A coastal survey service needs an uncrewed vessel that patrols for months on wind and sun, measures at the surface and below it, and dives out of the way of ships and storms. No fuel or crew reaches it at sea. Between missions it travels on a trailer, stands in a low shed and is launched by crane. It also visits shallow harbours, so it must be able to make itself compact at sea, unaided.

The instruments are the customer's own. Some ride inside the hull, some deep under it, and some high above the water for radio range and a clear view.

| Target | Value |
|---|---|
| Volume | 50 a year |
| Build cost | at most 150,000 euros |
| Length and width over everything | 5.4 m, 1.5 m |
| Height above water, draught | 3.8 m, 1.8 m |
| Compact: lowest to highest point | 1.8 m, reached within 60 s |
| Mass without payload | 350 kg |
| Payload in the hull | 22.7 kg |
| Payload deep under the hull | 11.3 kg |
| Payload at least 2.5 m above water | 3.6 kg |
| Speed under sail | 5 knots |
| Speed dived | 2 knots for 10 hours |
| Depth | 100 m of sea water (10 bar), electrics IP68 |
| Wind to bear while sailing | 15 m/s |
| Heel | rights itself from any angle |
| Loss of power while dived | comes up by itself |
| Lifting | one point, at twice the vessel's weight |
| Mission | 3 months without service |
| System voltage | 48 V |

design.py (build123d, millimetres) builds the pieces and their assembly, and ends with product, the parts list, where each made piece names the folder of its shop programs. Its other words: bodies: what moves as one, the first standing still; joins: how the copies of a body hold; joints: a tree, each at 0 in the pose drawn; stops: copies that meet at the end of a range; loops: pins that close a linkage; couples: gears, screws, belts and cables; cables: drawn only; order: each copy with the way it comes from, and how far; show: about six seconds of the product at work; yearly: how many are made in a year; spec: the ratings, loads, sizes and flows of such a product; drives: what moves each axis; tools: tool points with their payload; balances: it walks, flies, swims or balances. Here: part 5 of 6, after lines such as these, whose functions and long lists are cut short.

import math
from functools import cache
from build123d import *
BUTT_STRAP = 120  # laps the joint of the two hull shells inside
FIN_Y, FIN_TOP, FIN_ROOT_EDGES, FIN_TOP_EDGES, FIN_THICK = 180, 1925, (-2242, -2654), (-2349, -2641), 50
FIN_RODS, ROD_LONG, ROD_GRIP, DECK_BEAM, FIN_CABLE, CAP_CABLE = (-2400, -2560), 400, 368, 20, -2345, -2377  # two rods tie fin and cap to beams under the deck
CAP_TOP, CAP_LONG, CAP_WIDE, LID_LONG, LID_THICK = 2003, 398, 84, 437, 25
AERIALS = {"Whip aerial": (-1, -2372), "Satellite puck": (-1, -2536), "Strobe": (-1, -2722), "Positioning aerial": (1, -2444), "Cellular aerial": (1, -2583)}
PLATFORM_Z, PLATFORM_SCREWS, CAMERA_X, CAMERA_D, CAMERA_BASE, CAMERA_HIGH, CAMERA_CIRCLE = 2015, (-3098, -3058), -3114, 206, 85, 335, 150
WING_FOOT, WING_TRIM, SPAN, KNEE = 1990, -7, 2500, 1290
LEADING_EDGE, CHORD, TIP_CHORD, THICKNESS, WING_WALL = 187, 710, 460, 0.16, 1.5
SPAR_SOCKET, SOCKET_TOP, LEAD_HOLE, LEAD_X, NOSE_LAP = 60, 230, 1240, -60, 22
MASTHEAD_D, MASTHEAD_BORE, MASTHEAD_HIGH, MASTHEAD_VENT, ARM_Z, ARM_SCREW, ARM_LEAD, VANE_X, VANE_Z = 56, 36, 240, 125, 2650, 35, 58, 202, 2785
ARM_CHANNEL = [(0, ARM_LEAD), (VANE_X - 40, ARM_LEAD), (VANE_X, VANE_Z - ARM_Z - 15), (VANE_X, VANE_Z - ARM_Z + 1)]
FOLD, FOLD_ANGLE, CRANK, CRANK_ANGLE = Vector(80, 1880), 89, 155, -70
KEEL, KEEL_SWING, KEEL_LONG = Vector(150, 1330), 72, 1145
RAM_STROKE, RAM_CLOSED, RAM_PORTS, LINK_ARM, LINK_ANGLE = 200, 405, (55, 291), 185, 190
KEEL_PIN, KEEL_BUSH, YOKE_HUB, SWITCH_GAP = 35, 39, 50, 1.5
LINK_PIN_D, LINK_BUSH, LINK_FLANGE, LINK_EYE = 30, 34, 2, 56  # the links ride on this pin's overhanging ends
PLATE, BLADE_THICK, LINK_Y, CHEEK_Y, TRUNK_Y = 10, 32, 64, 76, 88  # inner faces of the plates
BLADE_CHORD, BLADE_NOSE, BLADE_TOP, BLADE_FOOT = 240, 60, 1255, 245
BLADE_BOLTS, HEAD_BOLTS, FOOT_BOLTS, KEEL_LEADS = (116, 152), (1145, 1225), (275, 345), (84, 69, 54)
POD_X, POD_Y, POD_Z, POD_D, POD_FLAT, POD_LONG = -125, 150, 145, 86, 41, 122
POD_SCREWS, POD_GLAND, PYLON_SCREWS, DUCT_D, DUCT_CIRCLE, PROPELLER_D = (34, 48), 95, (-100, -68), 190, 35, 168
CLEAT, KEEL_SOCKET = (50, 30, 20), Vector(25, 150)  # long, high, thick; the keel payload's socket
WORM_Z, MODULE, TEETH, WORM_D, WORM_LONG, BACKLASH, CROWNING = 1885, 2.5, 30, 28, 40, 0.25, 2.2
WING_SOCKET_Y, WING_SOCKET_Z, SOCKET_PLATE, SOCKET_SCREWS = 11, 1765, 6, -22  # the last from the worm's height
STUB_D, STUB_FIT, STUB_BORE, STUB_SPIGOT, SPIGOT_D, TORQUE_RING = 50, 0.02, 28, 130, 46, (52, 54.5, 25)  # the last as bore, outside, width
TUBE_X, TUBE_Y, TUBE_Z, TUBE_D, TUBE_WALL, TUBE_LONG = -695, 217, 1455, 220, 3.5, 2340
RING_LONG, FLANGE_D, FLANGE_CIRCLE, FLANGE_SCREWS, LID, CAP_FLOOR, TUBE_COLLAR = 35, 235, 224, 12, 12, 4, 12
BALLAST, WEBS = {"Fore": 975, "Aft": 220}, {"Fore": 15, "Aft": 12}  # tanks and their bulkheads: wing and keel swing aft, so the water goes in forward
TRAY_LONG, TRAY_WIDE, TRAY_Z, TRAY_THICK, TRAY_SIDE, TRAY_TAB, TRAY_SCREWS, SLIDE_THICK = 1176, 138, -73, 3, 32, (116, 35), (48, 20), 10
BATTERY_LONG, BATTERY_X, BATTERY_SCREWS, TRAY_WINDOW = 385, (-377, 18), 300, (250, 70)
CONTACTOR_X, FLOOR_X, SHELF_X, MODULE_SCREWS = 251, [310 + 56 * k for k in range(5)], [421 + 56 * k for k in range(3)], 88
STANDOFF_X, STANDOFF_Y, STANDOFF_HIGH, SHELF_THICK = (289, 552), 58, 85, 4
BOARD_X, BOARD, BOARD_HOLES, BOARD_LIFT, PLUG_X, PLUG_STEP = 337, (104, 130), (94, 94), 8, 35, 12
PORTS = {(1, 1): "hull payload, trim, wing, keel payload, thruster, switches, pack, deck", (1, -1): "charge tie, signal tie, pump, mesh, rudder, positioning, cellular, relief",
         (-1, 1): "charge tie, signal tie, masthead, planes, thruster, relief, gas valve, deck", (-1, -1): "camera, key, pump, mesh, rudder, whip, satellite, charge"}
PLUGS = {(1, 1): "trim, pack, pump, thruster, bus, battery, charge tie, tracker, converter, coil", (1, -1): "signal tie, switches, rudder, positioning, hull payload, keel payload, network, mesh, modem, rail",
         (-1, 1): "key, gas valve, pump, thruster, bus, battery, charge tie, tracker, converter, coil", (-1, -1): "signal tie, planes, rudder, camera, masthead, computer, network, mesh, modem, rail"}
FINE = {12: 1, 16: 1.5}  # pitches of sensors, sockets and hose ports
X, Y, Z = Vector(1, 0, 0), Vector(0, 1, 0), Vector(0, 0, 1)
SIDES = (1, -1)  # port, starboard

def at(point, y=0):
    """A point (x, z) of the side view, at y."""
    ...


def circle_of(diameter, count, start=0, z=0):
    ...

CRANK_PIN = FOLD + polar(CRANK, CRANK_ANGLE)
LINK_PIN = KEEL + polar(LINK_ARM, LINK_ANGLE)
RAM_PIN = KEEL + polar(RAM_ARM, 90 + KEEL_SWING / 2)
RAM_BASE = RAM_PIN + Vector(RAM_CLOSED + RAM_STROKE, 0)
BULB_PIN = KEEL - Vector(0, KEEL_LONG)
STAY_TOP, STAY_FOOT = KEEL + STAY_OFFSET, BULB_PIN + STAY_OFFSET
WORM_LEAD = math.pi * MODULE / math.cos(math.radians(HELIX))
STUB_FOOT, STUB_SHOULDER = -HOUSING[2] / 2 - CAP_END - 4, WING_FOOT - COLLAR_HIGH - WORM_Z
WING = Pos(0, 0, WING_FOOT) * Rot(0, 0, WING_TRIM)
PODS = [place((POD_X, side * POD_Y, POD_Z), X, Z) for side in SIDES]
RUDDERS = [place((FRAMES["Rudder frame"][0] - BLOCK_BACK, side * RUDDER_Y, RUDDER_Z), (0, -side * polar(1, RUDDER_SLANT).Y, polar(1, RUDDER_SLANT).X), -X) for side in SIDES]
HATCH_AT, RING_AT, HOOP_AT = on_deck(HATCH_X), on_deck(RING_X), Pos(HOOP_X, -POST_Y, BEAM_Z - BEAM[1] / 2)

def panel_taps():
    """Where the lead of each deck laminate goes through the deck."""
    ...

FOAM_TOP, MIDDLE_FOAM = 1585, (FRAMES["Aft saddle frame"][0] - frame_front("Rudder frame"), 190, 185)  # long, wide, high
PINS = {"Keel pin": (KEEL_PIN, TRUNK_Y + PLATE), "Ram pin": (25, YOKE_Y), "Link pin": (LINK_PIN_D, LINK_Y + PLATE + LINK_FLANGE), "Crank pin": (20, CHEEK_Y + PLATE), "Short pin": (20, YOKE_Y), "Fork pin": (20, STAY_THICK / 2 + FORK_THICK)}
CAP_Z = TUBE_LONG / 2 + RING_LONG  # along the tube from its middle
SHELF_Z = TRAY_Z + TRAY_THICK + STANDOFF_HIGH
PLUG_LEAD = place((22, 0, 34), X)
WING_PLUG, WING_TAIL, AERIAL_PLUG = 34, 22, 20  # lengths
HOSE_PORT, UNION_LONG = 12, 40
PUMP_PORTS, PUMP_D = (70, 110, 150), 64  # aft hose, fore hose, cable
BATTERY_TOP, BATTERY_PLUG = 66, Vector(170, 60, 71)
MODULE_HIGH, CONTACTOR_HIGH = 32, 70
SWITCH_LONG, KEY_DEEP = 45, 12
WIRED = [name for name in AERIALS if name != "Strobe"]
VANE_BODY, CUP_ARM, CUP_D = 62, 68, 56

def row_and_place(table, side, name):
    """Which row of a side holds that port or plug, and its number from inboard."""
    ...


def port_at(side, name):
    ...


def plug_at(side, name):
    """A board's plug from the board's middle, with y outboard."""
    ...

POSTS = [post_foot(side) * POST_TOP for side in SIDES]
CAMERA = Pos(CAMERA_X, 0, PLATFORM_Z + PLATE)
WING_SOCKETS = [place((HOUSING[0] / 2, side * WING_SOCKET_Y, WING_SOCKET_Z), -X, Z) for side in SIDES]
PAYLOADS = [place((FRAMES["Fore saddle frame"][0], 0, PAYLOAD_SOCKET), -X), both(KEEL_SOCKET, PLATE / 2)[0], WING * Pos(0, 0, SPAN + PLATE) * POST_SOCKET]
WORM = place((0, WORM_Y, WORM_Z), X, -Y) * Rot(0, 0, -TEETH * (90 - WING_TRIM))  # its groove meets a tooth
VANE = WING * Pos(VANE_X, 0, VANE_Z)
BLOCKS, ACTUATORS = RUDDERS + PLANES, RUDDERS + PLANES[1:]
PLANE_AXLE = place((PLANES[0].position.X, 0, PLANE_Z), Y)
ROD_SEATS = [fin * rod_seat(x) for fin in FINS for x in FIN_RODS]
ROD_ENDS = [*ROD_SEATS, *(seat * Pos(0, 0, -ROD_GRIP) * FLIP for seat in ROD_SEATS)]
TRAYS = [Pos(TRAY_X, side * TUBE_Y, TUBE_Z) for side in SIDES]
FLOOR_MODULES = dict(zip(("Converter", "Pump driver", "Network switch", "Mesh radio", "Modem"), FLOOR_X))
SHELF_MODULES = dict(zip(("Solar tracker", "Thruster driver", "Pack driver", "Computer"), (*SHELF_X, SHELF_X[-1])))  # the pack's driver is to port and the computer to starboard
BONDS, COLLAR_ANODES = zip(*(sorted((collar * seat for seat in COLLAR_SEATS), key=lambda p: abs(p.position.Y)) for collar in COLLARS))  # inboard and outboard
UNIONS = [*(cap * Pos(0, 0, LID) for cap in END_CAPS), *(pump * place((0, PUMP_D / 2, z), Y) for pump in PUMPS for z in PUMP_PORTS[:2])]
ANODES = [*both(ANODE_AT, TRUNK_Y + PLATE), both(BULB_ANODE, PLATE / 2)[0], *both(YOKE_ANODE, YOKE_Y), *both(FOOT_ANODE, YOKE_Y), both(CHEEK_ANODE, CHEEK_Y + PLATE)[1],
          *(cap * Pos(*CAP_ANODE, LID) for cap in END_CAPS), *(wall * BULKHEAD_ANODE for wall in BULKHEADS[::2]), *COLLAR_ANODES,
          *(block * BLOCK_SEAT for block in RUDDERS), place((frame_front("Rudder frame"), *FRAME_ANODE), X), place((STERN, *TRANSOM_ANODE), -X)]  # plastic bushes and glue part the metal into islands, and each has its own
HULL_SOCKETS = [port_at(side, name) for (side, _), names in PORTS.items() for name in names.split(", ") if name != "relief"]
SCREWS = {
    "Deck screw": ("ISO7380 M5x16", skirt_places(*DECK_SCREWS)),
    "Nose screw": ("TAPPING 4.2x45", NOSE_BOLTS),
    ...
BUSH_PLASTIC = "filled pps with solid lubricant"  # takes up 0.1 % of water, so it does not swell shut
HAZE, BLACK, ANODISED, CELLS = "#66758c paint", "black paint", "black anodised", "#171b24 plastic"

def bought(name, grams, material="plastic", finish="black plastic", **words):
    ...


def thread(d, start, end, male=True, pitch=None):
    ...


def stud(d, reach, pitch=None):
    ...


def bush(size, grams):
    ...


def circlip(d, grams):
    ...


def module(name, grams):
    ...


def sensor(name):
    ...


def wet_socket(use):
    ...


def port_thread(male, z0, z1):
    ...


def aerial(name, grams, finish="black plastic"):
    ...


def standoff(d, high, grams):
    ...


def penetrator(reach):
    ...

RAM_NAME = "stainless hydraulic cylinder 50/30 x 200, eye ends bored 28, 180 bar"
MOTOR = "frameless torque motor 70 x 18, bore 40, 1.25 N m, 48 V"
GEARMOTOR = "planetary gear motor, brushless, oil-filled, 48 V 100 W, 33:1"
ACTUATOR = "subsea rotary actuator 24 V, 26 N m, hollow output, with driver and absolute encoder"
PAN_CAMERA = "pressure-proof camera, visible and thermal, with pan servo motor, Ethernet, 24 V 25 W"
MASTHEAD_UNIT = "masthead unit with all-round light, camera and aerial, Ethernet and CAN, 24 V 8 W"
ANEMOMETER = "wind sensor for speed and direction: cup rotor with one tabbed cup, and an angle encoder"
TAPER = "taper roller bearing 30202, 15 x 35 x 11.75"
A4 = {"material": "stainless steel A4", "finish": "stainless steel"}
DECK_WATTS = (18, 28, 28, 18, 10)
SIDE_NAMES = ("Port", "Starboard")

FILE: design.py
BOUGHT = {
    **{f"{side} deck laminate {'ABCDE'[k]}": bought(f"flexible solar laminate {watts} W", 14 * watts, "silicon cells in ETFE", CELLS) for side in SIDE_NAMES for k, watts in enumerate(DECK_WATTS)},
    **{f"{side} wing laminate": bought("flexible solar laminate 268 W", 2100, "silicon cells in ETFE", CELLS) for side in SIDE_NAMES},
    "Mesh aerial": bought("mesh radio dipole aerial", 60),
    "Whip aerial": aerial("900 MHz whip aerial", 60),
    "Satellite puck": aerial("satellite data aerial", 70),
    "Strobe": aerial("recovery strobe with its own cell, which flashes in air at dusk", 70),
    "Positioning aerial": aerial("satellite positioning aerial with receiver and 3-axis compass, 24 V, CAN", 130, "#c9d1b4 plastic"),
    "Cellular aerial": aerial("cellular aerial", 60, "#5d6a66 plastic"),
    "Camera base": bought(PAN_CAMERA, 2200, "aluminium", "#4d5670 paint", threads=[thread(6, p.position, p.position + Z * 14, False) for p in circle_of(CAMERA_CIRCLE, 4, 45)]),
    "Camera head": bought(PAN_CAMERA, 3200, "aluminium", "white paint"),
    "Camera window": bought(PAN_CAMERA, 150, "glass", "#1c2230 plastic"),
    "Masthead lamp": bought(MASTHEAD_UNIT, 60, finish="white plastic"),
    "Masthead camera": bought(MASTHEAD_UNIT, 260),
    "Anemometer body": bought(ANEMOMETER, 110),
    "Anemometer cups": bought(ANEMOMETER, 40),
    "Bearing cap O-ring": {"bought": "ORING 86x2.5"},
    "Worm O-ring": {"bought": "ORING 32x2"},
    "Driver O-ring": {"bought": "ORING 84x2.5"},
    "Thruster O-ring": {"bought": "ORING 67x2"},
    "End cap O-ring": {"bought": "ORING 207x3.53"},
    "Bulkhead O-ring": {"bought": "ORING 207x3.53"},
    "Mast bearing outer": bought("stainless ball bearing 6910, 50 x 72 x 12", 85, "stainless steel", "stainless steel"),
    "Mast bearing inner": bought("stainless ball bearing 6910, 50 x 72 x 12", 45, "stainless steel", "stainless steel"),
    "Worm bearing outer": bought(TAPER, 16, "bearing steel 100Cr6", "ground steel"),
    "Worm bearing inner": bought(TAPER, 34, "bearing steel 100Cr6", "ground steel"),
    "Thruster bearing outer": {"bought": "BEARING 6001"},
    "Thruster bearing inner": {"bought": "BEARING 6001"},
    "Mast seal": bought("rotary shaft seal 50 x 65 x 8, type A, nbr", 16, "rubber", "black rubber"),
    "Thruster seal": bought("rotary shaft seal 12 x 22 x 6, short pressure lip for 10 bar, fkm", 4, "rubber", "black rubber"),
    "Spar grommet": bought("rubber grommet for a 14 hole", 1, "rubber", "black rubber"),
    "Transom grommet": bought("rubber grommet for a 32 hole in a 6 mm panel", 8, "rubber", "black rubber"),
    "Worm": bought("hardened and ground worm of a matched set, module 2.5, one start", 265, "case-hardened steel", "steel"),
    "Worm wheel": bought("throated worm wheel of a matched set, module 2.5, 30 teeth, aluminium bronze, 250 N m in oil, bored to order", 450, "aluminium bronze", "bronze"),
    "Torque ring": bought("tolerance ring 52 x 25, slips at 180 N m", 16, "stainless spring steel", "stainless steel"),  # over the motor's 150 and under the wheel's 250, so a sea that strikes the wing turns it without harm to the teeth
    "Worm shim": bought("shim ring DIN 988 25 x 35, picked from 0.4 to 1.6 for 0.02 to 0.05 of end play", 3.6, "steel", "steel"),
    "Mast shim": bought("shim ring 65 x 72, picked from 0.1 to 1 to centre the worm wheel and leave 0.1 of end play", 2.9, "steel", "steel"),
    "Wave washer": bought("crest-to-crest wave spring washer 22 x 27 x 0.5 for a 28 bearing bore, 4 turns, 6 free, 120 N at 4", 3, "spring steel", "steel", flexible=True),
    "Fold ring": bought("potted magnetic pole ring for absolute encoder, bore 35, read on its face", 170, "anodised aluminium", ANODISED),
    "Encoder ring": bought("magnetic pole ring for absolute encoder, bore 50", 150, "steel", "steel"),
    "Encoder reader": bought("absolute encoder read head M12 x 1, 5 V", 45, "stainless steel", "stainless steel", threads=stud(12, 15, FINE[12])),
    "Oil compensator": bought("oil compensator 20 ml, M10", 90, "aluminium", ANODISED, threads=stud(10, 10)),
    "Trim gearmotor case": bought(GEARMOTOR, 850, "aluminium", ANODISED),
    "Trim gearmotor output": bought(GEARMOTOR, 30, "steel", "steel"),
    "Trim driver": module("brushless servo driver 48 V 8 A, CAN", 130),
    **{f"{use.capitalize()} socket": wet_socket(use) for use in ("service", "payload", "charge")},
    "Hull socket": bought("wet-mate bulkhead socket M12 x 1 with power, Ethernet or coax insert, 100 bar", 22, "anodised aluminium", ANODISED, threads=[*stud(12, 10, FINE[12]), thread(15, (0, 0, 8), (0, 0, 18), pitch=1)]),
    "Hull plug": bought("wet-mate angle plug with locking sleeve, moulded on its cable", 20, "rubber", "black rubber", threads=[thread(15, (0, 0, 8.5), (0, 0, 18), False, 1)]),
    "Wing socket": bought("micro wet-mate socket M12 x 1, power or hybrid insert, moulded on its cable", 12, "anodised aluminium", ANODISED, threads=[*stud(12, SOCKET_PLATE, FINE[12]), thread(12, (0, 0, 4), (0, 0, 16), pitch=FINE[12])]),
    "Wing plug": bought("micro wet-mate straight plug with locking sleeve, 16 across, moulded on its cable", 8, "rubber", "black rubber", threads=[thread(12, (0, 0, 4.5), (0, 0, 16), False, FINE[12])]),
    "Aerial plug": bought("miniature wet-mate push-on plug, coax or 4 poles, 8 across, moulded on its cable", 2, "rubber", "black rubber"),
    "Relief valve": bought("relief valve 0.7 bar with vacuum test port, M12 x 1", 20, "anodised aluminium", ANODISED, threads=stud(12, 10, FINE[12])),
    "Bleed valve": bought("relief valve 12 bar with bleed screw, M10", 18, "anodised aluminium", ANODISED, threads=stud(10, 10)),
    "Hose union": bought("swaged hose union M16 x 1.5 for a hose of 12 outside, stainless", 55, "stainless steel", "stainless steel", threads=[port_thread(False, 0.5, HOSE_PORT)]),
    "Driver penetrator": penetrator(10),
    "Thruster penetrator": penetrator(6),
    "Cable bush": bush("25 x 28 x 11.5, flange 35", 3),
    "Fold bush": bush("50 x 55 x 11.5, flange 63", 8),
    "Fold washer": bought("thrust washer 50 x 64 x 1.5, plastic", 2.7, BUSH_PLASTIC, "dark grey plastic"),
    "Keel bush": bush("35 x 39 x 12, flange 47", 5.5),
    "Link bush": bush("20 x 23 x 11.5, flange 30", 2.3),
    "Lower link bush": bush("30 x 34 x 12, flange 42", 5),
    "Stock bush": bush("20 x 23 x 16.5, flange 30", 3.1),
    "Fork bush": bought("plain bush 20 x 23 x 10, plastic", 1.5, BUSH_PLASTIC, "dark grey plastic"),
    "Ram bush": bought("plain bush 25 x 28 x 30, plastic", 5.5, BUSH_PLASTIC, "dark grey plastic"),
    "Circlip": circlip(20, 1.3),
    "Ram circlip": circlip(25, 1.9),
    "Link circlip": circlip(LINK_PIN_D, 3.3),
    "Keel circlip": circlip(KEEL_PIN, 4),
    **{f"{name} nut": {"bought": "ISO7040 M8", **A4} for name in ("Fork", "Fin", "Cleat")},
    "Fin washer": {"bought": "ISO7089 M8", **A4},
    "Collar pin": {"bought": "ISO2338 6x20", **A4},
    "Cheek dowel": {"bought": "ISO2338 8x20", **A4},
    "Fin rod": bought(f"threaded rod M8 x {ROD_LONG}, DIN 976", 128, **A4, threads=[thread(8, (0, 0, 0), (0, 0, ROD_LONG))]),
    "Blade nut": {"bought": "ISO7040 M10", **A4},
    "Rudder nut": {"bought": "ISO7040 M6", **A4},
    "Standoff nut": {"bought": "ISO10511 M4", **A4},
    "End switch": sensor("inductive switch, 4 mm on all metals, 24 V"),
    "Fold sensor": sensor("absolute magnetic encoder read head, 24 V, 0 to 10 V out"),
    "Magnetic key switch": sensor("reed switch, 5 V"),
    "Depth sensor": sensor("pressure sensor for 16 bar, 5 V"),
    "Sensor nut": bought("thin nut M12 x 1, stainless", 4, "stainless steel", "stainless steel", threads=[thread(12, (0, 0, 0), (0, 0, 4), False, FINE[12])]),
    "Magnet key": bought("screw-on magnet key M12 x 1", 12, threads=[thread(12, (0, 0, 0), (0, 0, -KEY_DEEP), False, FINE[12])]),
    "Anode": bought("zinc disc anode 40 x 17", 135, "zinc", "zinc"),
    "Strap liner": bought("rubber strip 20 x 2, cut to length", 15, "rubber", "black rubber"),
    "Hydraulic pack": bought("submersible reversing hydraulic pack 48 V DC 200 W, 70 bar, 1 l/min, with pilot check valves and a throttled release valve that 5 bar of gas opens", 4200, "aluminium", BLACK),
    "Gas bottle": bought("carbon dioxide bottle 1 kg with 11 bar regulator and a valve that 48 V 2 W hold shut; without power it opens when deeper than 5 m", 2900, "aluminium", "grey paint"),
    "Ram barrel": bought(RAM_NAME, 3833, "stainless steel 316", "stainless steel", threads=[thread(16.7, (x, 0, 40), (x, 0, 28), False, 1.337) for x in RAM_PORTS]),
    "Ram rod": bought(RAM_NAME, 2712, "stainless steel 316, hard chromed", "chrome"),
    "Hose fitting": bought("hose fitting G 3/8, stainless", 45, "stainless steel", "stainless steel", threads=stud(16.7, 10, 1.337)),
    "Gas fitting": bought("gas fitting M10 with check valve, stainless", 16, "stainless steel", "stainless steel", threads=stud(10, 10)),
    "Thruster stator": bought(MOTOR, 273, "laminated silicon steel and copper", "copper"),
    "Thruster rotor": bought(MOTOR, 113, "steel ring with neodymium magnets", "nickel"),
    "Actuator case": bought(ACTUATOR, 950, "aluminium", ANODISED),
    "Actuator output": bought(ACTUATOR, 200, "stainless steel", "stainless steel"),
    **{f"{end} bladder": bought(f"ballast bladder {litres} l, coated fabric, M16 x 1.5 port", grams, "coated fabric", "orange plastic", threads=[port_thread(True, -CAP_FLOOR, LID + HOSE_PORT)])
       for end, litres, grams in (("Fore", 31, 590), ("Aft", 6.5, 220))},
    "Ballast pump": bought("submersible reversing gear pump 48 V DC 150 W, 14 bar, 3 l/min, with two solenoid valves that without power only let water out", 1500, "stainless steel", "stainless steel",
                           threads=[thread(16, (0, PUMP_D / 2, z), (0, PUMP_D / 2 + HOSE_PORT, z), pitch=FINE[16]) for z in PUMP_PORTS[:2]]),
    "Battery": bought("lithium battery 48 V 3.3 kWh with protection, thermistor and 40 A fuse", 17000, "lithium cells", "blue plastic",
                      threads=[thread(6, (side * BATTERY_SCREWS / 2, side * 30, TRAY_Z + TRAY_THICK), (side * BATTERY_SCREWS / 2, side * 30, TRAY_Z + TRAY_THICK + 12), False) for side in SIDES]),
    "Contactor": bought("contactor 48 V 100 A, 48 V 2 W coil", 320),
    "Converter": module("converter 48 V to 24 V 240 W, with enable input", 230),
    "Computer": module("payload computer 24 V 15 W, Ethernet and CAN", 200),
    "Network switch": module("Ethernet switch, 8 ports, 24 V 3 W", 110),
    "Mesh radio": module("mesh radio 24 V 6 W, Ethernet", 130),
    "Modem": module("satellite, cellular and 900 MHz modem with a coax port for each, 24 V 5 W, Ethernet and CAN", 130),
    "Solar tracker": module("solar tracker and charger for two banks, two inputs, 48 V 10 A; each output is limited and blocked against back feed", 220),
    "Pump driver": module("reversing DC motor driver 48 V 10 A with two valve outputs, CAN", 150),
    "Pack driver": module("reversing DC motor driver 48 V 15 A, CAN", 160),
    "Thruster driver": module("sensorless brushless driver 48 V 300 W, CAN", 200),
    "Shelf standoff": standoff(4, STANDOFF_HIGH, 28),
    "Board standoff": standoff(3, BOARD_LIFT, 1.8),
    **{name: {"bought": size, **A4} for name, (size, _) in SCREWS.items()},
}


def copies(name, *numbers):
    """Copies of the piece; of a screw, all unless numbers are given."""
    return [f"{name}-{k}" for k in numbers or range(1, len(SCREWS[name][1]) + 1)]


def share(name, k, count):
    """The kth lot of count copies."""
    return copies(name, *range(k * count + 1, (k + 1) * count + 1))


def ones(names):
    return [f"{name}-1" for name in names.split(", ")]


def pairs(names):
    return [f"{name}-{k}" for name in names.split(", ") for k in (1, 2)]


def xyz(vector):
    return [round(v, 3) + 0.0 for v in Vector(vector)]


def way_of(location):
    return Plane(location).z_dir


# ---------------------------------------------------------------- What holds what

LAMINATES = [(f"{side} deck laminate {'ABCDE'[k]}-1", "Aft deck-1" if k < 3 else "Fore deck-1") for side in SIDE_NAMES for k in range(5)]
WING_RIBS = ["Root rib-1", *copies("Main rib", 1, 2, 3), *ones("Middle rib, Upper rib, Tip rib")]
WING_SKINS = ones("Port wing skin, Starboard wing skin")
CLIP_PINS = {"Circlip": ["Crank pin-1", "Short pin-1", "Short pin-2", "Fork pin-1"], "Ram circlip": pairs("Ram pin"), "Link circlip": ["Link pin-1"], "Keel circlip": ["Keel pin-1"]}

GLUED = [
    *(("Fore hull-1", other) for other in ones("Bow frame, Trunk frame, Fore saddle frame, Butt strap, Fore sheer clamp")),
    *(("Aft hull-1", other) for other in ones("Butt strap, Rudder frame, Transom, Port sheer clamp, Starboard sheer clamp")),
    ("Aft saddle frame-1", "Butt strap-1"), ("Breasthook-1", "Fore sheer clamp-1"), ("Bracket backing-1", "Aft saddle frame-1"),
    *((other, "Stern deck-1") for other in [*ones("Fore deck beam, Aft deck beam"), *pairs("Fin")]), ("Keel gland-1", "Keel blade-1"),
    *(("Middle foam-1", frame) for frame in ones("Rudder frame, Aft saddle frame")), *((foam, "Bow frame-1") for foam in ones("Bow foam, Stem foam")),
    *((foam, frame) for foam in pairs("Side foam, Bilge foam") for frame in ones("Fore saddle frame, Aft saddle frame")),
    *((foam, "Fore saddle frame-1") for foam in pairs("Fore side foam, Fore bilge foam")), *((foam, "Aft saddle frame-1") for foam in pairs("Aft side foam")), ("Plane foam-1", "Bow foam-1"),
    *((foam, "Middle foam-1") for foam in pairs("Stern foam")),
    *LAMINATES, *((rib, "Aft deck-1") for rib in pairs("Deck rib")), ("Wing saddle-1", "Aft deck-1"), ("Hatch frame-1", "Fore deck-1"),
    *((f"{a}-{k}", f"{b}-{k}") for k in (1, 2) for a, b in (("Post", "Post foot"), ("Post cap", "Post"), ("Mesh aerial", "Post foot"), ("Strake", "Fin"), ("Thruster stator", "Thruster pod"), ("Thruster rotor", "Thruster shaft"))),
    ("Port fin lid-1", "Fin cap-1"), ("Starboard fin lid-1", "Fin cap-2"),
    # only the root rib is bonded to the mast: the others slide on the spar, as the warm skins grow by 7
    *(("Spar collar-1", other) for other in ones("Spar, Root rib, Foot plate")), ("Foot plate-1", "Root rib-1"), ("Masthead post-1", "Spar-1"),
    *((skin_name, rib) for skin_name in WING_SKINS for rib in [*WING_RIBS, "Corner rib-1", "Nose strip-1"]), tuple(WING_SKINS),
    ("Port wing laminate-1", WING_SKINS[0]), ("Starboard wing laminate-1", WING_SKINS[1]), ("Wing tip-1", "Tip rib-1"), ("Tip boss-1", "Wing tip-1"),
    ("Masthead lamp-1", "Masthead post-1"), ("Anemometer body-1", "Masthead arm-1"), ("Encoder ring-1", "Mast stub-1"), ("Fold ring-1", "Keel pin-1"), ("Cheek cover-1", "Starboard cheek-1"),
    *((f"{ring}-{2 * k - 1}", f"Fore tank tube-{k}") for k in (1, 2) for ring in ("End ring", "Tube collar")),
    *((f"{ring}-{2 * k}", f"{tube}-{k}") for k in (1, 2) for ring, tube in (("End ring", "Aft tank tube"), ("Tube collar", "Pressure tube"))),
    *((f"{ring}-{k}", f"{tube}-{k}") for k in (1, 2) for ring, tube in (("Bulkhead", "Fore tank tube"), ("Joint ring", "Pressure tube"), ("Aft bulkhead", "Pressure tube"), ("Aft bulkhead", "Aft tank tube"))),
    *((f"Tube collar-{4 + k}", f"Aft tank tube-{k}") for k in (1, 2)), *((f"Strap liner-{k}", f"Strap-{k}") for k in (1, 2, 3, 4)),
    # retaining compound keeps each pin still in its cheek, so that only the bushes wear
    ("Ram pin-1", "Trunk lug-1"), ("Short pin-1", "Trunk lug-1"), ("Crank pin-1", "Port cheek-1"), ("Short pin-2", "Keel foot-1"), ("Fork pin-1", "Stay fork-1"),
    *((pin, "Yoke-1") for pin in ("Ram pin-2", "Keel pin-1", "Link pin-1")),
]
PRESSED = [  # the rubber grommets snap into their holes
    *((f"{a}-{k}", f"{b}-{k}") for k in (1, 2) for a, b in (("Mast seal", "Bearing cap"), ("Fold bush", "Trunk plate"), ("Keel bush", "Trunk plate"), ("Thruster seal", "Thruster pod"))),
    *((f"{a}-{k}", b) for k in (1, 2) for a, b in (("Stay bush", "Stay-1"), ("Bulb bush", "Bulb spine-1"), ("Mast bearing inner", "Mast stub-1"), ("Worm bearing inner", "Worm-1"))),
    *((f"Thruster bearing inner-{k}", f"Thruster shaft-{(k + 1) // 2}") for k in (1, 2, 3, 4)),
    *((f"{name}-{k}", f"Link-{k}") for k in (1, 2) for name in ("Link bush", "Lower link bush")), *((f"Stock bush-{k}", f"Stock block-{(k + 1) // 2}") for k in range(1, 9)),
    *((f"Collar pin-{k}", f"Tube collar-{k}") for k in (1, 2, 3, 4)), *((dowel, "Trim housing-1") for dowel in share("Cheek dowel", 0, 4)),
    *((f"Aerial plug-{k}", name) for k, name in enumerate([*(f"{name}-1" for name in WIRED), *pairs("Mesh aerial")], 1)),
    ("Fork bush-1", "Bulb spine-1"), ("Transom grommet-1", "Transom-1"),
    ("Ram bush-1", "Ram barrel-1"), ("Ram bush-2", "Ram rod-1"), ("Spar grommet-1", "Spar-1"), ("Cable bush-1", "Mast stub-1"), ("Torque ring-1", "Mast stub-1"), ("Torque ring-1", "Worm wheel-1"),
]
JOINS = [
    *([*pair, "glue"] for pair in GLUED), *([*pair, "press"] for pair in PRESSED), ["Bow ring-1", "Ring base-1", "weld"], *([bracket, "Lifting beam-1", "weld"] for bracket in pairs("Beam bracket")),
    *([clip, pin, "snap"] for name, pins in CLIP_PINS.items() for k, pin in enumerate(pins) for clip in share(name, k, 2)),
    *([f"Strap liner-{2 * k - 1 + n}", f"{tube}-{k}", "clamp"] for k in (1, 2) for n, tube in enumerate(("Fore tank tube", "Pressure tube"))),  # strap and saddle are a split collar
]

BODIES = {
    "hull": [],
    "ram barrel": ["Ram barrel-1", "Ram bush-1", *pairs("Hose fitting")],
    "ram rod": ["Ram rod-1", "Ram bush-2"],
    "keel": [*ones("Keel blade, Keel gland, Keel pin, Link pin, Keel spacer, Ring spacer, Fold ring"), *pairs("Yoke, Keel foot, Keel circlip, Link circlip, Link spacer"), *copies("Blade bolt"), *share("Blade nut", 0, 8),
             "Ram pin-2", *share("Ram circlip", 1, 2), "Short pin-2", *copies("Circlip", 5, 6), *copies("Anode", 4, 5, 6, 7), *copies("Anode screw", 4, 5, 6, 7)],
    **{f"{side.lower()} link": [f"{name}-{k + 1}" for name in ("Link", "Link bush", "Lower link bush")] for k, side in enumerate(SIDE_NAMES)},
    "cradle": [*ones("Trim housing, Encoder reader, Worm cap, Oil compensator, Trim gearmotor case, Port cheek, Starboard cheek, Cheek cover, Driver plate, Driver pod, Driver lid, Driver O-ring, Trim driver, Crank pin, Crank spacer, Worm shim, Socket plate"),
               *pairs("Bearing cap, Bearing cap O-ring, Mast bearing outer, Mast shim, Mast seal, Worm bearing outer, Worm O-ring, Trunnion, Service socket, Wing socket, Wing plug"), *copies("Driver penetrator", 1, 2, 3), *copies("Circlip", 1, 2), *share("Cheek dowel", 0, 4),
               *(copy for name in ("Bearing cap", "Worm", "Cheek", "Driver pod", "Driver lid", "Trim driver", "Trunnion", "Socket") for copy in copies(f"{name} screw")), "Anode-8", "Anode screw-8"],
    "worm": [*ones("Worm, Trim gearmotor output"), *pairs("Worm bearing inner")],
    "wing": [*WING_SKINS, *WING_RIBS, *pairs("Mast bearing inner, Cross bolt"), "Payload socket-3", *ones("Port wing laminate, Starboard wing laminate, Spar, Spar collar, Corner rib, Wing tip, Masthead post, Masthead arm, Masthead lamp, "
             "Masthead camera, Anemometer body, Mast stub, Cable bush, Torque ring, Worm wheel, Encoder ring, Stub spacer, Arm screw, Spar grommet, Foot plate, Nose strip, Tip boss")],
    "cups": ["Anemometer cups-1"],
    "stay": ["Stay-1", "Fork pin-1", *pairs("Stay bush, Stay fork, Fork nut, Fork bolt"), *copies("Circlip", 7, 8)],
    "bulb": [*ones("Bulb spine, Fork bush, Pylon, Cleat bolt, Cleat nut"), "Payload socket-2", "Anode-3", "Anode screw-3", *copies("Thruster bearing outer", 1, 2, 3, 4),
             *pairs("Bulb bush, Bulb half, Pylon cleat, Thruster pod, Thruster nose, Thruster O-ring, Thruster seal, Thruster stator, Thruster penetrator, Wave washer, Duct"),
             *(copy for name in ("Bulb", "Pylon", "Pod", "Duct", "Pod nose") for copy in copies(f"{name} screw"))],
    **{f"{side.lower()} propeller": [*(f"{name}-{k + 1}" for name in ("Thruster shaft", "Thruster rotor", "Propeller", "Propeller screw")), *share("Thruster bearing inner", k, 2)] for k, side in enumerate(SIDE_NAMES)},
    **{f"{side.lower()} rudder": [f"{name}-{k + 1}" for name in ("Rudder stock", "Rudder", "Rudder screw", "Actuator output", "Hub screw")] for k, side in enumerate(SIDE_NAMES)},
    "planes": ["Plane shaft-1", "Actuator output-3", "Hub screw-3", *pairs("Dive plane, Plane screw")],
    "camera head": ones("Camera head, Camera window"),
}


# ---------------------------------------------------------------- Motion

STOW_TRIM = -180 - WING_TRIM  # nose aft
STOWING = {"after": {"trim": STOW_TRIM}}


def hinge(name, on, moves, point, axis, span=None, **words):
    return {"name": name, "type": "hinge", "on": on, "moves": moves, "at": xyz(point), "axis": xyz(axis), **({"range": span} if span else {}), **words}


JOINTS = [
    hinge("ram pivot", "hull", "ram barrel", at(RAM_BASE), Y),
    {"name": "fold", "type": "slide", "on": "ram barrel", "moves": "ram rod", "at": xyz(at(RAM_PIN)), "axis": [1, 0, 0], "range": [0, RAM_STROKE], **STOWING},
    hinge("keel swing", "hull", "keel", at(KEEL), Y),
    hinge("wing hinge", "hull", "cradle", at(FOLD), -Y),
    *(hinge(f"{side.lower()} link pivot", "keel", f"{side.lower()} link", at(LINK_PIN, y * (LINK_Y + PLATE / 2)), Y) for side, y in zip(SIDE_NAMES, SIDES)),
    hinge("bulb pivot", "keel", "bulb", at(BULB_PIN), -Y),
    hinge("stay pivot", "hull", "stay", at(STAY_TOP), Y),
    hinge("trim", "cradle", "wing", (0, 0, WORM_Z), Z, [-185 - WING_TRIM, 185 - WING_TRIM]),
    hinge("worm", "cradle", "worm", WORM.position, X),
    hinge("anemometer", "wing", "cups", VANE.position + Z * VANE_BODY, Z),
    *(hinge(f"{side.lower()} rudder", "hull", f"{side.lower()} rudder", p.position, way_of(p), [-35, 35]) for side, p in zip(SIDE_NAMES, RUDDERS)),
    hinge("dive planes", "hull", "planes", PLANE_AXLE.position, Y, [-25, 25]),
    *(hinge(f"{side.lower()} thruster", "bulb", f"{side.lower()} propeller", p.position, X) for side, p in zip(SIDE_NAMES, PODS)),
    hinge("camera pan", "hull", "camera head", CAMERA.position + Z * CAMERA_BASE, Z),
]
LOOPS = [{"between": [a, b], "at": xyz(point), "axis": [0, 1, 0]} for a, b, point in (
    ("ram rod", "keel", at(RAM_PIN)), ("port link", "cradle", at(CRANK_PIN, LINK_Y + PLATE / 2)), ("starboard link", "cradle", at(CRANK_PIN, -LINK_Y - PLATE / 2)), ("stay", "bulb", at(STAY_FOOT)))]
DRIVES = [
    {"joint": "fold", "by": ["Ram barrel-1", "Ram rod-1"], "rated": 8800, "peak": 13700, "speed": 8, "brake": True},  # 70 bar on ring and piston; check valves hold it
    {"joint": "trim", "by": ones("Trim gearmotor case, Trim gearmotor output"), "rated": 60, "peak": 150, "speed": 18, "brake": True},  # 33 x 30 to 1; the worm locks itself
    *({"joint": joint, "by": [f"Actuator case-{k}", f"Actuator output-{k}"], "rated": 26, "peak": 26, "speed": 25} for k, joint in enumerate(("port rudder", "starboard rudder", "dive planes"), 1)),
    *({"joint": f"{side.lower()} thruster", "by": [f"Thruster stator-{k}", f"Thruster rotor-{k}"], "rated": 1.25, "peak": 3.5, "speed": 8400} for k, side in enumerate(SIDE_NAMES, 1)),  # 95 N each; 2 knots dived need 115 N
    {"joint": "camera pan", "by": ones("Camera base, Camera head"), "rated": 2, "peak": 3, "speed": 60},
]
SHOW = [
    {"move": {"trim": 45, "port rudder": 25, "starboard rudder": 25, "anemometer": 720, "camera pan": -90}, "seconds": 1},
    {"move": {"trim": STOW_TRIM, "port rudder": 0, "starboard rudder": 0, "anemometer": 1800, "camera pan": 0}, "seconds": 1.5},
    {"move": {"fold": RAM_STROKE}, "seconds": 2},
    {"move": {"dive planes": 20, "port thruster": 1440, "starboard thruster": 1440, "port rudder": -20, "starboard rudder": -20}, "seconds": 1.5},
]


# ---------------------------------------------------------------- Order of assembly


def put(names, way=None, travel=40, **words):
    return {"put": [names] if isinstance(names, str) else list(names), **({"from": xyz(way), "travel": travel} if way is not None else {}), **words}


def group(name, *steps):
    return {"group": name, "steps": list(steps)}


def drive(name, k=0, count=None, lowered=0, sunk=0):
    """Steps that drive the screws of that name, or their kth lot; those that lie parallel go in together. Some are first lowered into the hull, that far from their seats."""
    size, places = SCREWS[name]
    lots = {}
    for copy in share(name, k, count) if count else copies(name):
        lots.setdefault(tuple(xyz(way_of(places[int(copy.split("-")[1]) - 1]))), []).append(copy)
    if lowered:
        return [put(lot, path=[xyz(Vector(way) * lowered), [0, 0, 400]]) for way, lot in lots.items()]
    return [put(lot, way, float(size.split("x")[1]) + 5 + sunk) for way, lot in lots.items()]

def anodes(*numbers):
    return [step for k in numbers for step in (put(f"Anode-{k}", way_of(ANODES[k - 1])), *drive("Anode screw", k - 1, 1))]


def bond(collar):
    return drive("Bonding screw", collar - 1, 1)


def sideways(port, starboard, travel=40):
    return [put(port, Y, travel), put(starboard, -Y, travel)]


def pinned(pin, clips):
    return [put(pin, Y, 2 * PINS[pin.split("-")[0]][1] + 20), *sideways(*clips, 12)]


def bearing(name, k):
    return [f"{name} bearing outer-{k}", f"{name} bearing inner-{k}"]


def cradle_steps():
    steps = []
    for k, way in ((1, Z), (2, -Z)):
        steps.append(group(f"bearing cap {k}", put(f"Bearing cap-{k}"), put(f"Mast shim-{k}", -way, 50), put(f"Mast seal-{k}", way, 15), put(f"Bearing cap O-ring-{k}", -way, 15)))
    return [
        *steps,
        group("stub", put("Mast stub-1"), put("Worm wheel-1", -Z, 115), put("Torque ring-1", -Z, 110), put("Encoder ring-1", -Z, 85), put("Stub spacer-1", -Z, 65),
              put(bearing("Mast", 2), -Z, 35), put(bearing("Mast", 1), Z, 160), put("Cable bush-1", -Z, 15)),
        group("wing sockets", put("Socket plate-1"), put(pairs("Wing socket"), -X)),
        group("driver lid", put("Driver lid-1"), put("Driver O-ring-1", -X, 15), put("Trim driver-1", -X), *drive("Trim driver screw"), put(pairs("Service socket"), X)),
        group("driver", put("Driver pod-1"), put(copies("Driver penetrator", 1, 2, 3), -X), put("@driver lid", X, 80), *drive("Driver lid screw"), put("Driver plate-1", -X), *drive("Driver pod screw")),
        group("worm cap", put("Worm cap-1"), put("Worm O-ring-2", X, 15), put("Oil compensator-1", -X)),
        group("gearmotor", put(ones("Trim gearmotor case, Trim gearmotor output")), put("Worm O-ring-1", -X, 15)),
        group("cradle", put("Trim housing-1"), *sideways(share("Cheek dowel", 0, 2), share("Cheek dowel", 1, 2), 15), put("@bearing cap 2", -Z), *drive("Bearing cap screw", 1, 6), put("@stub", Z, 140), put("@bearing cap 1", Z, 200), *drive("Bearing cap screw", 0, 6),
              put("Worm-1", X, 120, lead=round(WORM_LEAD, 4), at=xyz(WORM.position)), put(bearing("Worm", 1), X, 30), put(bearing("Worm", 2), -X, 30),
              put("Worm shim-1", -X, 20), put("@worm cap", -X), put("@gearmotor", X), *drive("Worm screw"), put("Encoder reader-1", -X), put("@wing sockets", X), *drive("Socket screw"),
              put("Port cheek-1", Y), *drive("Cheek screw", 0, 4), put("@driver", -Y, 180), *drive("Cheek screw", 2, 2), put("Starboard cheek-1", -Y), *drive("Cheek screw", 1, 6), put("Cheek cover-1", -Y), *anodes(8)),
    ]


def trunk_steps():
    return [
        group("keel", put("Keel blade-1"), *sideways(*([f"Yoke-{k}", f"Keel foot-{k}"] for k in (1, 2))), *drive("Blade bolt"), put(share("Blade nut", 0, 8), Y), *anodes(4, 5, 6, 7), put("Keel gland-1", -Z, 20)),
        group("stay", put("Stay-1"), *sideways(*pairs("Stay bush"), 15), *sideways(*pairs("Stay fork")), *drive("Fork bolt"), put(pairs("Fork nut"), Y)),
        group("ram", put(ones("Ram barrel, Ram rod")), put(pairs("Ram bush"), Y), put(pairs("Hose fitting"), Z)),
        *(group(f"link {k + 1}", put(f"Link-{k + 1}"), put([f"Link bush-{k + 1}", f"Lower link bush-{k + 1}"], Y * side, 15)) for k, side in enumerate(SIDES)),
        *(group(f"trunk plate {k}", put(f"Trunk plate-{k}"), put([f"Keel bush-{k}", f"Fold bush-{k}"], -Y * side, 15), *anodes(k)) for k, side in enumerate(SIDES, 1)),
        group("trunk", put("Trunk frame-1"), put(pairs("Trunk lug"), -X), *drive("Lug screw"),
              put("@stay", -Z, 60), *pinned("Short pin-1", share("Circlip", 1, 2)), put("@ram", Z, 80), *pinned("Ram pin-1", share("Ram circlip", 0, 2)),
              put("@keel", -Z, 100), *pinned("Ram pin-2", share("Ram circlip", 1, 2)),
              put("Link pin-1", Y, 120), *sideways(*pairs("Link spacer"), 60), *sideways("@link 1", "@link 2"), *sideways(*pairs("Link circlip"), 12),
              put("Crank spacer-1", Z, 50), put("@cradle", Z, 80), *pinned("Crank pin-1", share("Circlip", 0, 2)),
              put("Keel pin-1", Y, 140), *sideways("Ring spacer-1", "Keel spacer-1", 85), put("Fold ring-1", Y), put("@trunk plate 1", Y), put("@trunk plate 2", -Y),
              *drive("Fore trunk screw"), put("Trunk tie-1", -X), *drive("Tie screw"), *sideways(*pairs("Keel circlip"), 12),
              *sideways(*pairs("Fold washer")), *sideways(*pairs("Trunnion")), *drive("Trunnion screw"), put("End switch-1", Y), put("Sensor nut-1", Y)),
    ]


def bulb_steps():
    steps = []
    for k in (1, 2):
        steps += [
            group(f"rotor {k}", put(f"Thruster shaft-{k}"), put(f"Thruster rotor-{k}", X, 60), put(bearing("Thruster", 2 * k - 1), -X, 75), put(bearing("Thruster", 2 * k), X, 15)),
            group(f"pod nose {k}", put(f"Thruster nose-{k}"), put(f"Thruster O-ring-{k}", -X, 15)),
            group(f"thruster {k}", put(f"Thruster pod-{k}"), put(f"Thruster seal-{k}", -X, 15), put(f"Wave washer-{k}", X, 115), put(f"Thruster stator-{k}", X, 75), put(f"Thruster penetrator-{k}", Z),
                  put(f"@rotor {k}", X, 180), put(f"@pod nose {k}", X), *drive("Pod nose screw", k - 1, 3), put(f"Duct-{k}", -X, 60), *drive("Duct screw", k - 1, 3)),
        ]
    return [*steps, group("bulb", put("Bulb spine-1"), *sideways(*pairs("Bulb bush"), 15), put("Fork bush-1", Y, 15), *sideways(*pairs("Bulb half")), *drive("Bulb screw"), *anodes(3), put("Payload socket-2", Y),
                          *sideways(*pairs("Pylon cleat")), *drive("Cleat bolt"), put("Cleat nut-1", Y), put("Pylon-1", Z), *drive("Pylon screw"),
                          put("@thruster 1", -Z, 100), put("@thruster 2", -Z, 100), *drive("Pod screw"), put(pairs("Propeller"), -X, 60), put(copies("Propeller screw"), Z, DUCT_D / 2 + 20))]


def pressure_hull_steps(k):
    """k is 0 to port and 1 to starboard."""
    n, ends, count = k + 1, ((2 * k, X), (2 * k + 1, -X)), len(HULL_SOCKETS) // 2
    joint_screws = list(zip(share("Joint screw", k, FLANGE_SCREWS), SCREWS["Joint screw"][1][k * FLANGE_SCREWS:]))
    return [
        *(group(f"end cap {e + 1}", put(f"End cap-{e + 1}"), *(put(ring, -way, 30) for ring in share("End cap O-ring", e, 2)[::-1]), put([f"Gas fitting-{e + 1}", f"Bleed valve-{e + 1}"], way), *anodes(9 + e),
                put(f"{end} bladder-{n}", -way, 70)) for (e, way), end in zip(ends, BALLAST)),
        group(f"tray {n}", put(f"Tray-{n}"), put(f"Tray slide-{n}", -X), *drive("Slide screw", k, 2),
              put([f"{name}-{n}" for name in ("Contactor", *FLOOR_MODULES)], Z, 80), *drive("Floor screw", k, 2 + 2 * len(FLOOR_X)), put(share("Shelf standoff", k, 4), Z), put(share("Standoff nut", k, 4), -Z),
              put(f"Shelf-{n}", Z), *drive("Shelf screw", k, 4), put([f"Solar tracker-{n}", f"Thruster driver-{n}", ("Pack driver-1", "Computer-1")[k]], Z), *drive("Module screw", k, 2 * len(SHELF_X)),
              put(share("Board standoff", k, 4), Z), put(("Power board-1", "Controller board-1")[k], Z), *drive("Board screw", k, 4)),
        *(group(f"collar {e + 1}", put(f"Tube collar-{e + 1}"), put(f"Collar pin-{e + 1}", way, 15)) for e, way in ends),
        group(f"dry bay {n}", put(f"Pressure tube-{n}"), put(f"@collar {2 * n}", X, 410), put(f"Joint ring-{n}", X, 50), put(f"Aft bulkhead-{n}", -X, 50), put(f"Aft tank tube-{n}", -X, 50),
              put(f"Tube collar-{4 + n}", -X, 120), put(f"End ring-{2 * n}", -X, 50), *bond(2 * n), *bond(4 + n)),
        group(f"pressure hull {n}", put(f"Fore tank tube-{n}"), put(f"@collar {2 * n - 1}", -X, 400), *bond(2 * n - 1), put(f"End ring-{2 * n - 1}", X, 50), put(f"Bulkhead-{n}", -X, 50),
              *(put(f"Hull socket-{s + 1}", way_of(HULL_SOCKETS[s]), 20) for s in range(k * count, n * count)), put(f"Relief valve-{n}", way_of(port_at(SIDES[k], "relief")), 20), *anodes(13 + k),
              *(put(ring, -X, 30) for ring in share("Bulkhead O-ring", k, 2)[::-1]), put(f"@tray {n}", -X, 120), *drive("Tray screw", k, 2, 420), put(share("Battery", k, 2), Z, 200), *drive("Battery screw", k, 4),
              put(f"@dry bay {n}", -X, TRAY_LONG + 40),
              *(put([copy for copy, p in joint_screws if (p.position.Z - TUBE_Z) * way > 0], path=[[-40, 0, 0], [0, 0, 200 * way]]) for way in SIDES),
              *(put(f"@end cap {e + 1}", way, length + 20) for (e, way), length in zip(ends, BALLAST.values())), *drive("End cap screw", k, 2 * FLANGE_SCREWS)),
    ]


def steering_steps():
    steps = []
    for k, block in enumerate(BLOCKS):
        up = way_of(block)
        steps += [group(f"block {k + 1}", put(f"Stock block-{k + 1}"), put(f"Stock bush-{2 * k + 1}", up, 20), put(f"Stock bush-{2 * k + 2}", -up, 20), *(anodes(21 + k) if k < 2 else [])),
                  put(f"@block {k + 1}", Plane(block).x_dir), *(drive("Rudder bolt", k, 4) + [put(share("Rudder nut", k, 4), X, 20)] if k < 2 else drive("Block bolt", k - 2, 4))]
    for k, unit in enumerate(ACTUATORS):
        steps += [put([f"Actuator case-{k + 1}", f"Actuator output-{k + 1}"], way_of(unit)), *drive("Actuator screw", k, 2, 130 * (k == 2))]
    for k, block in enumerate(RUDDERS, 1):
        steps += [group(f"rudder {k}", put(f"Rudder stock-{k}"), put(f"Rudder-{k}", -way_of(block), 190), *drive("Rudder screw", k - 1, 1, sunk=25)), put(f"@rudder {k}", -way_of(block), 230)]
    return [*steps, put("Plane shaft-1", Y, 950), *drive("Hub screw"), *sideways(*pairs("Dive plane"), 170), *drive("Plane screw", sunk=40)]


def deck_steps():
    def laminates(deck_name):
        return [put([panel for panel, under in LAMINATES if under == deck_name and panel.startswith(name)], (0, side, 1), 60) for name, side in zip(SIDE_NAMES, SIDES)]

    bow_up, steps, rods, lids = way_of(RING_AT), [], [], []
    for k, (side, post, lid) in enumerate(zip(SIDES, POSTS, SIDE_NAMES), 1):
        steps += [
            group(f"post {k}", put(f"Post foot-{k}"), put(f"Mesh aerial-{k}", way_of(post)), put(f"Post-{k}", way_of(post), 360), put(f"Post cap-{k}", way_of(post))),
            group(f"fin {k}", put(f"Fin-{k}"), put(f"Strake-{k}", Y * side, 60)),
        ]
        plugs = [f"Aerial plug-{n}" for n, name in enumerate(WIRED, 1) if AERIALS[name][0] == side]  # their leads are drawn up through deck, fin and cap first
        steps.append(group(f"lid {k}", put(f"{lid} fin lid-1"), put([f"{name}-1" for name, (s, _) in AERIALS.items() if s == side], Z), put(plugs, -Z, 15)))
        lids.append(put(f"@lid {k}", Z))
    for k, seat in enumerate(ROD_SEATS, 1):
        rods += [put(f"Fin rod-{k}", way_of(seat), ROD_LONG + 80), *(put(f"Fin {name}-{n}", way_of(ROD_ENDS[n - 1]), 90) for n in (k, k + len(ROD_SEATS)) for name in ("washer", "nut"))]
    return [
        *steps,
        group("bow ring", put("Ring base-1"), put("Bow ring-1", bow_up)),
        group("fore deck", put("Fore deck-1"), *laminates("Fore deck-1"), put("Hatch frame-1", -way_of(HATCH_AT), 130), put("Hatch-1", way_of(HATCH_AT)), *drive("Hatch screw")),
        group("aft deck", put("Aft deck-1"), *laminates("Aft deck-1"), put("Wing saddle-1", Z, 200), put(pairs("Deck rib"), -Z, 220), put("@post 1", Z), put("@post 2", Z), *drive("Post screw"),
              *(put(f"Aerial plug-{len(WIRED) + k}", path=[xyz(way_of(post) * -26), [0, 0, -250]]) for k, post in enumerate(POSTS, 1))),
        group("stern deck", put("Stern deck-1"), put(ones("Fore deck beam, Aft deck beam"), -Z, 130), put("@fin 1", Z), put("@fin 2", Z), put(pairs("Fin cap"), Z), *rods, *lids),
        group("camera mount", put("Platform-1"), put(ones("Camera base, Camera head, Camera window"), Z), *drive("Camera screw"), put(pairs("Strut arm"), -Z), *drive("Platform screw")),
        put("Nose-1", X), *drive("Nose screw"), put(pairs("Strut"), -X), *drive("Strut screw"),
        put("@fore deck", path=[[0, 0, 55], [450, 0, 0], [0, 0, 400]]), put("@aft deck", Z, 600), put("@stern deck", Z, 500), *drive("Deck screw"),
        put("@bow ring", bow_up), *drive("Ring screw"),
        put("@camera mount", Z, 150), *sideways(*pairs("Strut disc")), *drive("Hinge screw"),
    ]


def wing_steps():
    """The wing's two leads are fed bare end first up the spar, and potted to laminates and lamp. Their plugs drop through the stub as the wing is stepped."""
    fore, port = Plane(WING).x_dir, Plane(WING).y_dir
    return [
        group("wing", put("Spar-1"), put("Spar collar-1", -Z, 130), put("Foot plate-1", Z, SPAN + 30), *(put(rib, Z, SPAN + 30) for rib in WING_RIBS), put("Spar grommet-1", -fore),
              put("Nose strip-1", fore), put(WING_SKINS[0], port, 80), put("Corner rib-1", -port, 80), put(WING_SKINS[1], -port, 80),
              put("Port wing laminate-1", port), put("Starboard wing laminate-1", -port), put("Wing tip-1", Z), put("Tip boss-1", Z), put("Masthead post-1", Z, 60),
              put("Payload socket-3", way_of(PAYLOADS[2])), put("Masthead arm-1", Z, 120), *drive("Arm screw"),
              put(ones("Masthead lamp, Masthead camera"), Z), put(ones("Anemometer body, Anemometer cups"), Z)),
        put("@wing", Z, STUB_SPIGOT + 20), *drive("Cross bolt"), put(pairs("Wing plug"), -X, 15),
    ]


ORDER = [
    put("Fore hull-1"), put("Butt strap-1", Z, 450), put(ones("Bow frame, Fore saddle frame, Aft saddle frame"), Z, 450), put(ones("Payload socket, Bracket backing"), -X), put("Aft hull-1", -X, BUTT_STRAP),
    group("transom", put("Transom-1"), put("Transom grommet-1", X, 15), put(ones("Magnetic key switch, Depth sensor"), X), put(copies("Sensor nut", 4, 5), X, 50), put(ones("Magnet key, Charge socket"), -X), *anodes(24)),
    group("rudder frame", put("Rudder frame-1"), *anodes(23)), put("@rudder frame", Z, 300), put("@transom", Z, 300),
    *cradle_steps(), *trunk_steps(), put("@trunk", Z, 1550), put(pairs("Trunk backing"), -X), *drive("Aft trunk screw"),
    *bulb_steps(), put("@bulb", -Z, 100), *pinned("Short pin-2", share("Circlip", 2, 2)), *pinned("Fork pin-1", share("Circlip", 3, 2)),
    *steering_steps(), put(pairs("Ballast pump"), X), *drive("Pump screw", lowered=230),
    put(pairs("Bilge foam, Fore bilge foam"), Z, 400), put([*ones("Middle foam, Bow foam, Stem foam"), *pairs("Side foam, Fore side foam, Aft side foam")], Z, 350), put([*pairs("Stern foam"), "Plane foam-1"], Z, 200),
    put("Fold sensor-1", Y), put("Sensor nut-3", Y),
    group("breasthook", put("Breasthook-1"), put("Ring backing-1", Z), *drive("Breasthook screw")), put("@breasthook", Z, 200),
    put(ones("Port sheer clamp, Starboard sheer clamp"), Z, 450), put("Fore sheer clamp-1", Z, 450),
    # Nothing that follows is bonded into the hull, so the pressure hulls come out again for service
    *pressure_hull_steps(0), *pressure_hull_steps(1), *(put(f"@pressure hull {k}", path=[[0, 0, 80], [-20, 0, 0], [0, 0, 150], [0, 8 * side, 0], [0, 0, 600]]) for k, side in enumerate(SIDES, 1)),
    *(group(f"strap {k}", put(f"Strap-{k}"), put(f"Strap liner-{k}", -Z, 120)) for k in (1, 2, 3, 4)), *(put(f"@strap {k}", Z, 200) for k in (1, 2, 3, 4)), put(copies("Strap screw"), Z, 200),
    *anodes(*(ANODES.index(seat) + 1 for seat in COLLAR_ANODES)),
    *(put(f"Hull plug-{k}", way_of(p), 30) for k, p in enumerate(HULL_SOCKETS, 1)), *(put(f"Hose union-{k}", way_of(p), 30) for k, p in enumerate(UNIONS, 1)),
    put("End switch-2", Y), put("Sensor nut-2", Y),
    group("lifting frame", put("Lifting beam-1"), put("Beam bracket-1", -X), put("Beam bracket-2", X), put("Hoop-1", Z, 100), put("Hoop plate-1", -Z), *drive("Hoop screw"), *drive("Hoop bolt")),
    put("@lifting frame", path=[[0, 0, 80], [-40, 0, 0], [0, 0, 400]]), *drive("Bracket screw", lowered=45),
    put(ones("Hydraulic pack, Gas bottle"), Z, 200), *drive("Unit screw"),
    *deck_steps(), *wing_steps(),
]


# ---------------------------------------------------------------- Cables and hoses


def cable(d, *route, finish="black rubber"):
    """A cable through these corners, each rounded to four diameters. A name says which body carries the corners after it."""
    body, marks = "hull", []
    for item in route:
        if isinstance(item, str):
            body = item
        else:
            marks.append((body, item.position if isinstance(item, Location) else Vector(item)))
    legs = [b[1] - a[1] for a, b in zip(marks, marks[1:])]
    ways = [leg.normalized() for leg in legs]
    through = [(*marks[0], ways[0])]
    for k, (body, point) in enumerate(marks[1:-1]):
        cut = 4 * d * math.tan(math.radians(ways[k].get_angle(ways[k + 1])) / 2)
        cut = min(cut, legs[k].length * (0.95 if k == 0 else 0.48), legs[k + 1].length * (0.95 if k == len(legs) - 2 else 0.48))
        through += [(body, point - ways[k] * cut, ways[k]), (body, point + ways[k + 1] * cut, ways[k + 1])] if cut > 0.5 else [(body, point, ways[k])]
    return {"d": d, "finish": finish, "through": [[body, xyz(point), xyz(way)] for body, point, way in [*through, (*marks[-1], ways[-1])]]}


FORE_END, AFT_END = TUBE_X + CAP_Z + LID, TUBE_X - CAP_Z - LID
LOOM_Y, LOOM_STEP, LOOM_Z, WINDOW_Z, OVER_PLUGS, OVER_FOAM = 180, 14, TUBE_Z + 131, 1540, 1655, FOAM_TOP + 9
FLOOR_Z, LOFT_Z = TRAY_Z + TRAY_THICK, 74
BOARD_TOP = SHELF_Z + SHELF_THICK + BOARD_LIFT + 1.6
MODULE_LEADS = {  # what each module is wired to: plugs of the board, and ports of the bulkhead
    "Converter": ("converter, rail", ""), "Pump driver": ("pump", "pump"), "Pack driver": ("pack", "pack"), "Thruster driver": ("thruster", "thruster"), "Computer": ("computer", ""),
    "Solar tracker": ("tracker", "deck, wing, charge, charge tie"), "Mesh radio": ("mesh", "mesh"), "Modem": ("modem", "cellular, whip, satellite"),
    "Network switch": ("network", "signal tie, hull payload, keel payload, camera, masthead"),
}
HEAVY = ("charge tie", "tracker", "converter", "rail", "thruster", "wing", "charge")


def inner_cables(side):
    """The leads inside a dry bay. Points are about the tray's middle, and each end rises to the space above the shelf."""
    tray, used = TRAYS[side < 0], {}
    plugs, ports = ([name for way in SIDES for name in table[side, way].split(", ")] for table in (PLUGS, PORTS))

    def plug(name):
        x, y = plug_at(side, name)
        return [(BOARD_X + x, side * y, z) for z in (BOARD_TOP, LOFT_Z)]

    def port(name):
        return [(tray.inverse() * port_at(side, name) * Pos(0, 0, -depth)).position for depth in (10, 36)]

    def terminal(name):
        k = used[name] = used.get(name, -1) + 1
        hand, step = side * SIDES[k % 2], 8 * (k // 2) - 8
        if name in SHELF_MODULES:
            return [(SHELF_MODULES[name] + step, 15 * hand, z) for z in (SHELF_Z + SHELF_THICK + MODULE_HIGH, LOFT_Z)]
        return [(FLOOR_MODULES[name] + step, y * hand, z) for y, z in ((20, FLOOR_Z + MODULE_HIGH), (20, -8), (76, -8), (76, 56))]

    size = lambda name: 5 if name in HEAVY else 3
    modules = [name for name, (feeds, _) in MODULE_LEADS.items() if feeds.split(", ")[0] in plugs]
    leads = [(size(name), plug(name), terminal(unit)) for unit in modules for name in MODULE_LEADS[unit][0].split(", ")]
    leads += [(size(name), terminal(unit), port(name)) for unit in modules for name in MODULE_LEADS[unit][1].split(", ") if name in ports]
    leads += [(3, terminal("Network switch"), terminal(unit)) for unit in ("Mesh radio", "Modem", "Computer") if unit in modules]
    leads += [(size(name), plug(name), port(name)) for name in plugs if name in ports and name not in (feeds for feeds, _ in MODULE_LEADS.values())]
    stud = lambda x, y, z=LOFT_Z: [(CONTACTOR_X + x, side * y, height) for height in (FLOOR_Z + CONTACTOR_HIGH, z)]
    leads += [(7, stud(8, -14), plug("bus")), (7, stud(8, 14), plug("battery")), (3, stud(20, 0), plug("coil"))]
    first, second = (Vector(x, 0, 0) + BATTERY_PLUG for x in BATTERY_X)
    leads += [(8, [first + X * 12], [second - X * 12]), (8, [second + X * 12, second + X * (CONTACTOR_X - 8 - second.X)], stud(-8, 14, 30))]
    return [cable(d, *(tray * Pos(Vector(p)) for p in (*start, *end[::-1]))) for d, start, end in leads]


def from_plug(side, name, reach=45):
    return [port_at(side, name) * PLUG_LEAD * Pos(0, 0, out) for out in (0, reach)]


def loom(side, name, x):
    """From its plug into its lane on top of the pressure hull, and along the lane to x."""
    y = side * (LOOM_Y + LOOM_STEP * row_and_place(PORTS, side, name)[1])
    return [*from_plug(side, name), (from_plug(side, name, 150)[1].position.X, y, LOOM_Z), (x, y, LOOM_Z)]


def into_trunk(side, name, ahead, y):
    """Down in front of the end cap, and in through the trunk plate's window."""
    x = FORE_END + ahead
    return [*loom(side, name, x), (x, side * 135, 1492), (x, side * y, 1480)]


def astern(side, name, y):
    """Through the rudder frame's window at y."""
    return [*loom(side, name, AFT_END - 130), (AFT_END - 310, side * y, WINDOW_Z)]


def keel_cable(side, name, x, y, out, lift, *onward):
    """It runs down the blade's cell at x, and crosses to the bulb along the pivot's axis, so that the swing twists it and does not stretch it."""
    return cable(6, *into_trunk(side, name, x - 30, 48), (480, side * 48, 1390), (320, y, 1390), (230, y, 1390), "keel", (x, y, 1375), (x, 0, BLADE_TOP), (x, 0, 212), (x, side * out, 212),
                 at(BULB_PIN, side * out) + Z * lift, "bulb", at(BULB_PIN, side * 165) + Z * lift, *onward)


def keel_cables():
    glands = [pod * Pos(POD_FLAT, 0, POD_GLAND) for pod in PODS]
    thrusters = [keel_cable(side, "thruster", x, side * 7, 60, 4, (60, side * POD_Y, 238), p * Pos(52, 0, 0), p * Pos(-10, 0, 0)) for side, x, p in zip(SIDES, KEEL_LEADS, glands)]
    return [*thrusters, keel_cable(1, "keel payload", KEEL_LEADS[2], 0, 50, -4, (75, 165, 200), (KEEL_SOCKET.X, 40, 215), (KEEL_SOCKET.X, -45, 215), PAYLOADS[1] * Pos(0, 0, -50), PAYLOADS[1] * Pos(0, 0, -12))]


def wing_feed(side, name):
    """From the pressure hull to its socket on the cradle. Its free span is 186 with the wing up, 103 halfway and 213 stowed."""
    tail = (WING_SOCKETS[side < 0] * Pos(0, 0, -WING_TAIL)).position
    return cable(6, *into_trunk(side, name, 58, 62), (500, side * 62, 1500), (425, side * 42, 1580), (345, side * 14, 1650), (290, tail.Y, 1690), (200, tail.Y, 1640),
                 "cradle", (tail.X + 24, tail.Y, 1690), tail + X * 24, tail)


def wing_cable(side, *onward):
    """From its plug up the stub. It is tied to the spar at the lead hole, and twists freely below: 130 degrees a metre."""
    return cable(6, "cradle", WING_SOCKETS[side < 0] * Pos(0, 0, WING_PLUG), (0, side * 6, WING_SOCKET_Z), (0, side * 5, WORM_Z + STUB_FOOT), "wing", *(WING * Pos(p) for p in onward))


def wing_cables():
    skin_y, top, socket = THICKNESS * CHORD / 2 - 1, SPAN + PLATE + MASTHEAD_HIGH - 25, PAYLOADS[2]
    return [
        wing_feed(1, "wing"), wing_feed(-1, "masthead"),
        wing_cable(1, (0, 5, LEAD_HOLE - 100), (6, 0, LEAD_HOLE), (LEAD_X, 0, LEAD_HOLE), (LEAD_X, skin_y, LEAD_HOLE)),
        cable(3, "wing", *(WING * Pos(LEAD_X - 3, side * skin_y, LEAD_HOLE) for side in SIDES)),
        wing_cable(-1, (0, -10, LEAD_HOLE), (-4, 0, SPAN - 100), (-4, 0, top)),
        cable(3, "wing", WING * Pos(4, 0, top), *(WING * Pos(max(x, 4), 0, ARM_Z + z) for x, z in ARM_CHANNEL[:3]), VANE * Pos(0, 0, -10)),
        cable(4, "wing", WING * Pos(0, -6, top), socket * Pos(0, 0, -MASTHEAD_D / 2 - 4), socket * Pos(0, 0, -12)),
    ]


def deck_cables(side):
    """The five laminates of a side are one string."""
    taps = [p for _, p in panel_taps()[side < 0::2]]
    ends = lambda tap, way: [tap.position + X * 2.2 * way - way_of(tap) * depth for depth in (0, 45)]
    feed = cable(4, *loom(side, "deck", FORE_END + 40), (680, side * 240, 1630), *ends(taps[-1], 1)[::-1])
    return [feed, *(cable(4, *ends(a, 1), *ends(b, -1)[::-1]) for a, b in zip(taps, taps[1:]))]


def aerial_cable(name, port, shift):
    side, x = AERIALS[name]
    y = side * FIN_Y + shift
    in_cap = [(CAP_CABLE, y, CAP_TOP - 40), (x, y - shift, CAP_TOP - 40)] if x < CAP_CABLE else [(CAP_CABLE, y, FIN_TOP + 20)]
    return cable(5, *astern(side, port, abs(y)), (FIN_CABLE, y, WINDOW_Z), (FIN_CABLE, y, 1730), (CAP_CABLE, y, FIN_TOP - 40), *in_cap, (x, y - shift, CAP_TOP - AERIAL_PLUG))


def sensor_lead(sensor_at, way):
    """Out of the side of the sensor's far end."""
    tail = (sensor_at * Pos(0, 0, SWITCH_LONG - 5)).position
    return [tail + way * 6, tail + way * 30]
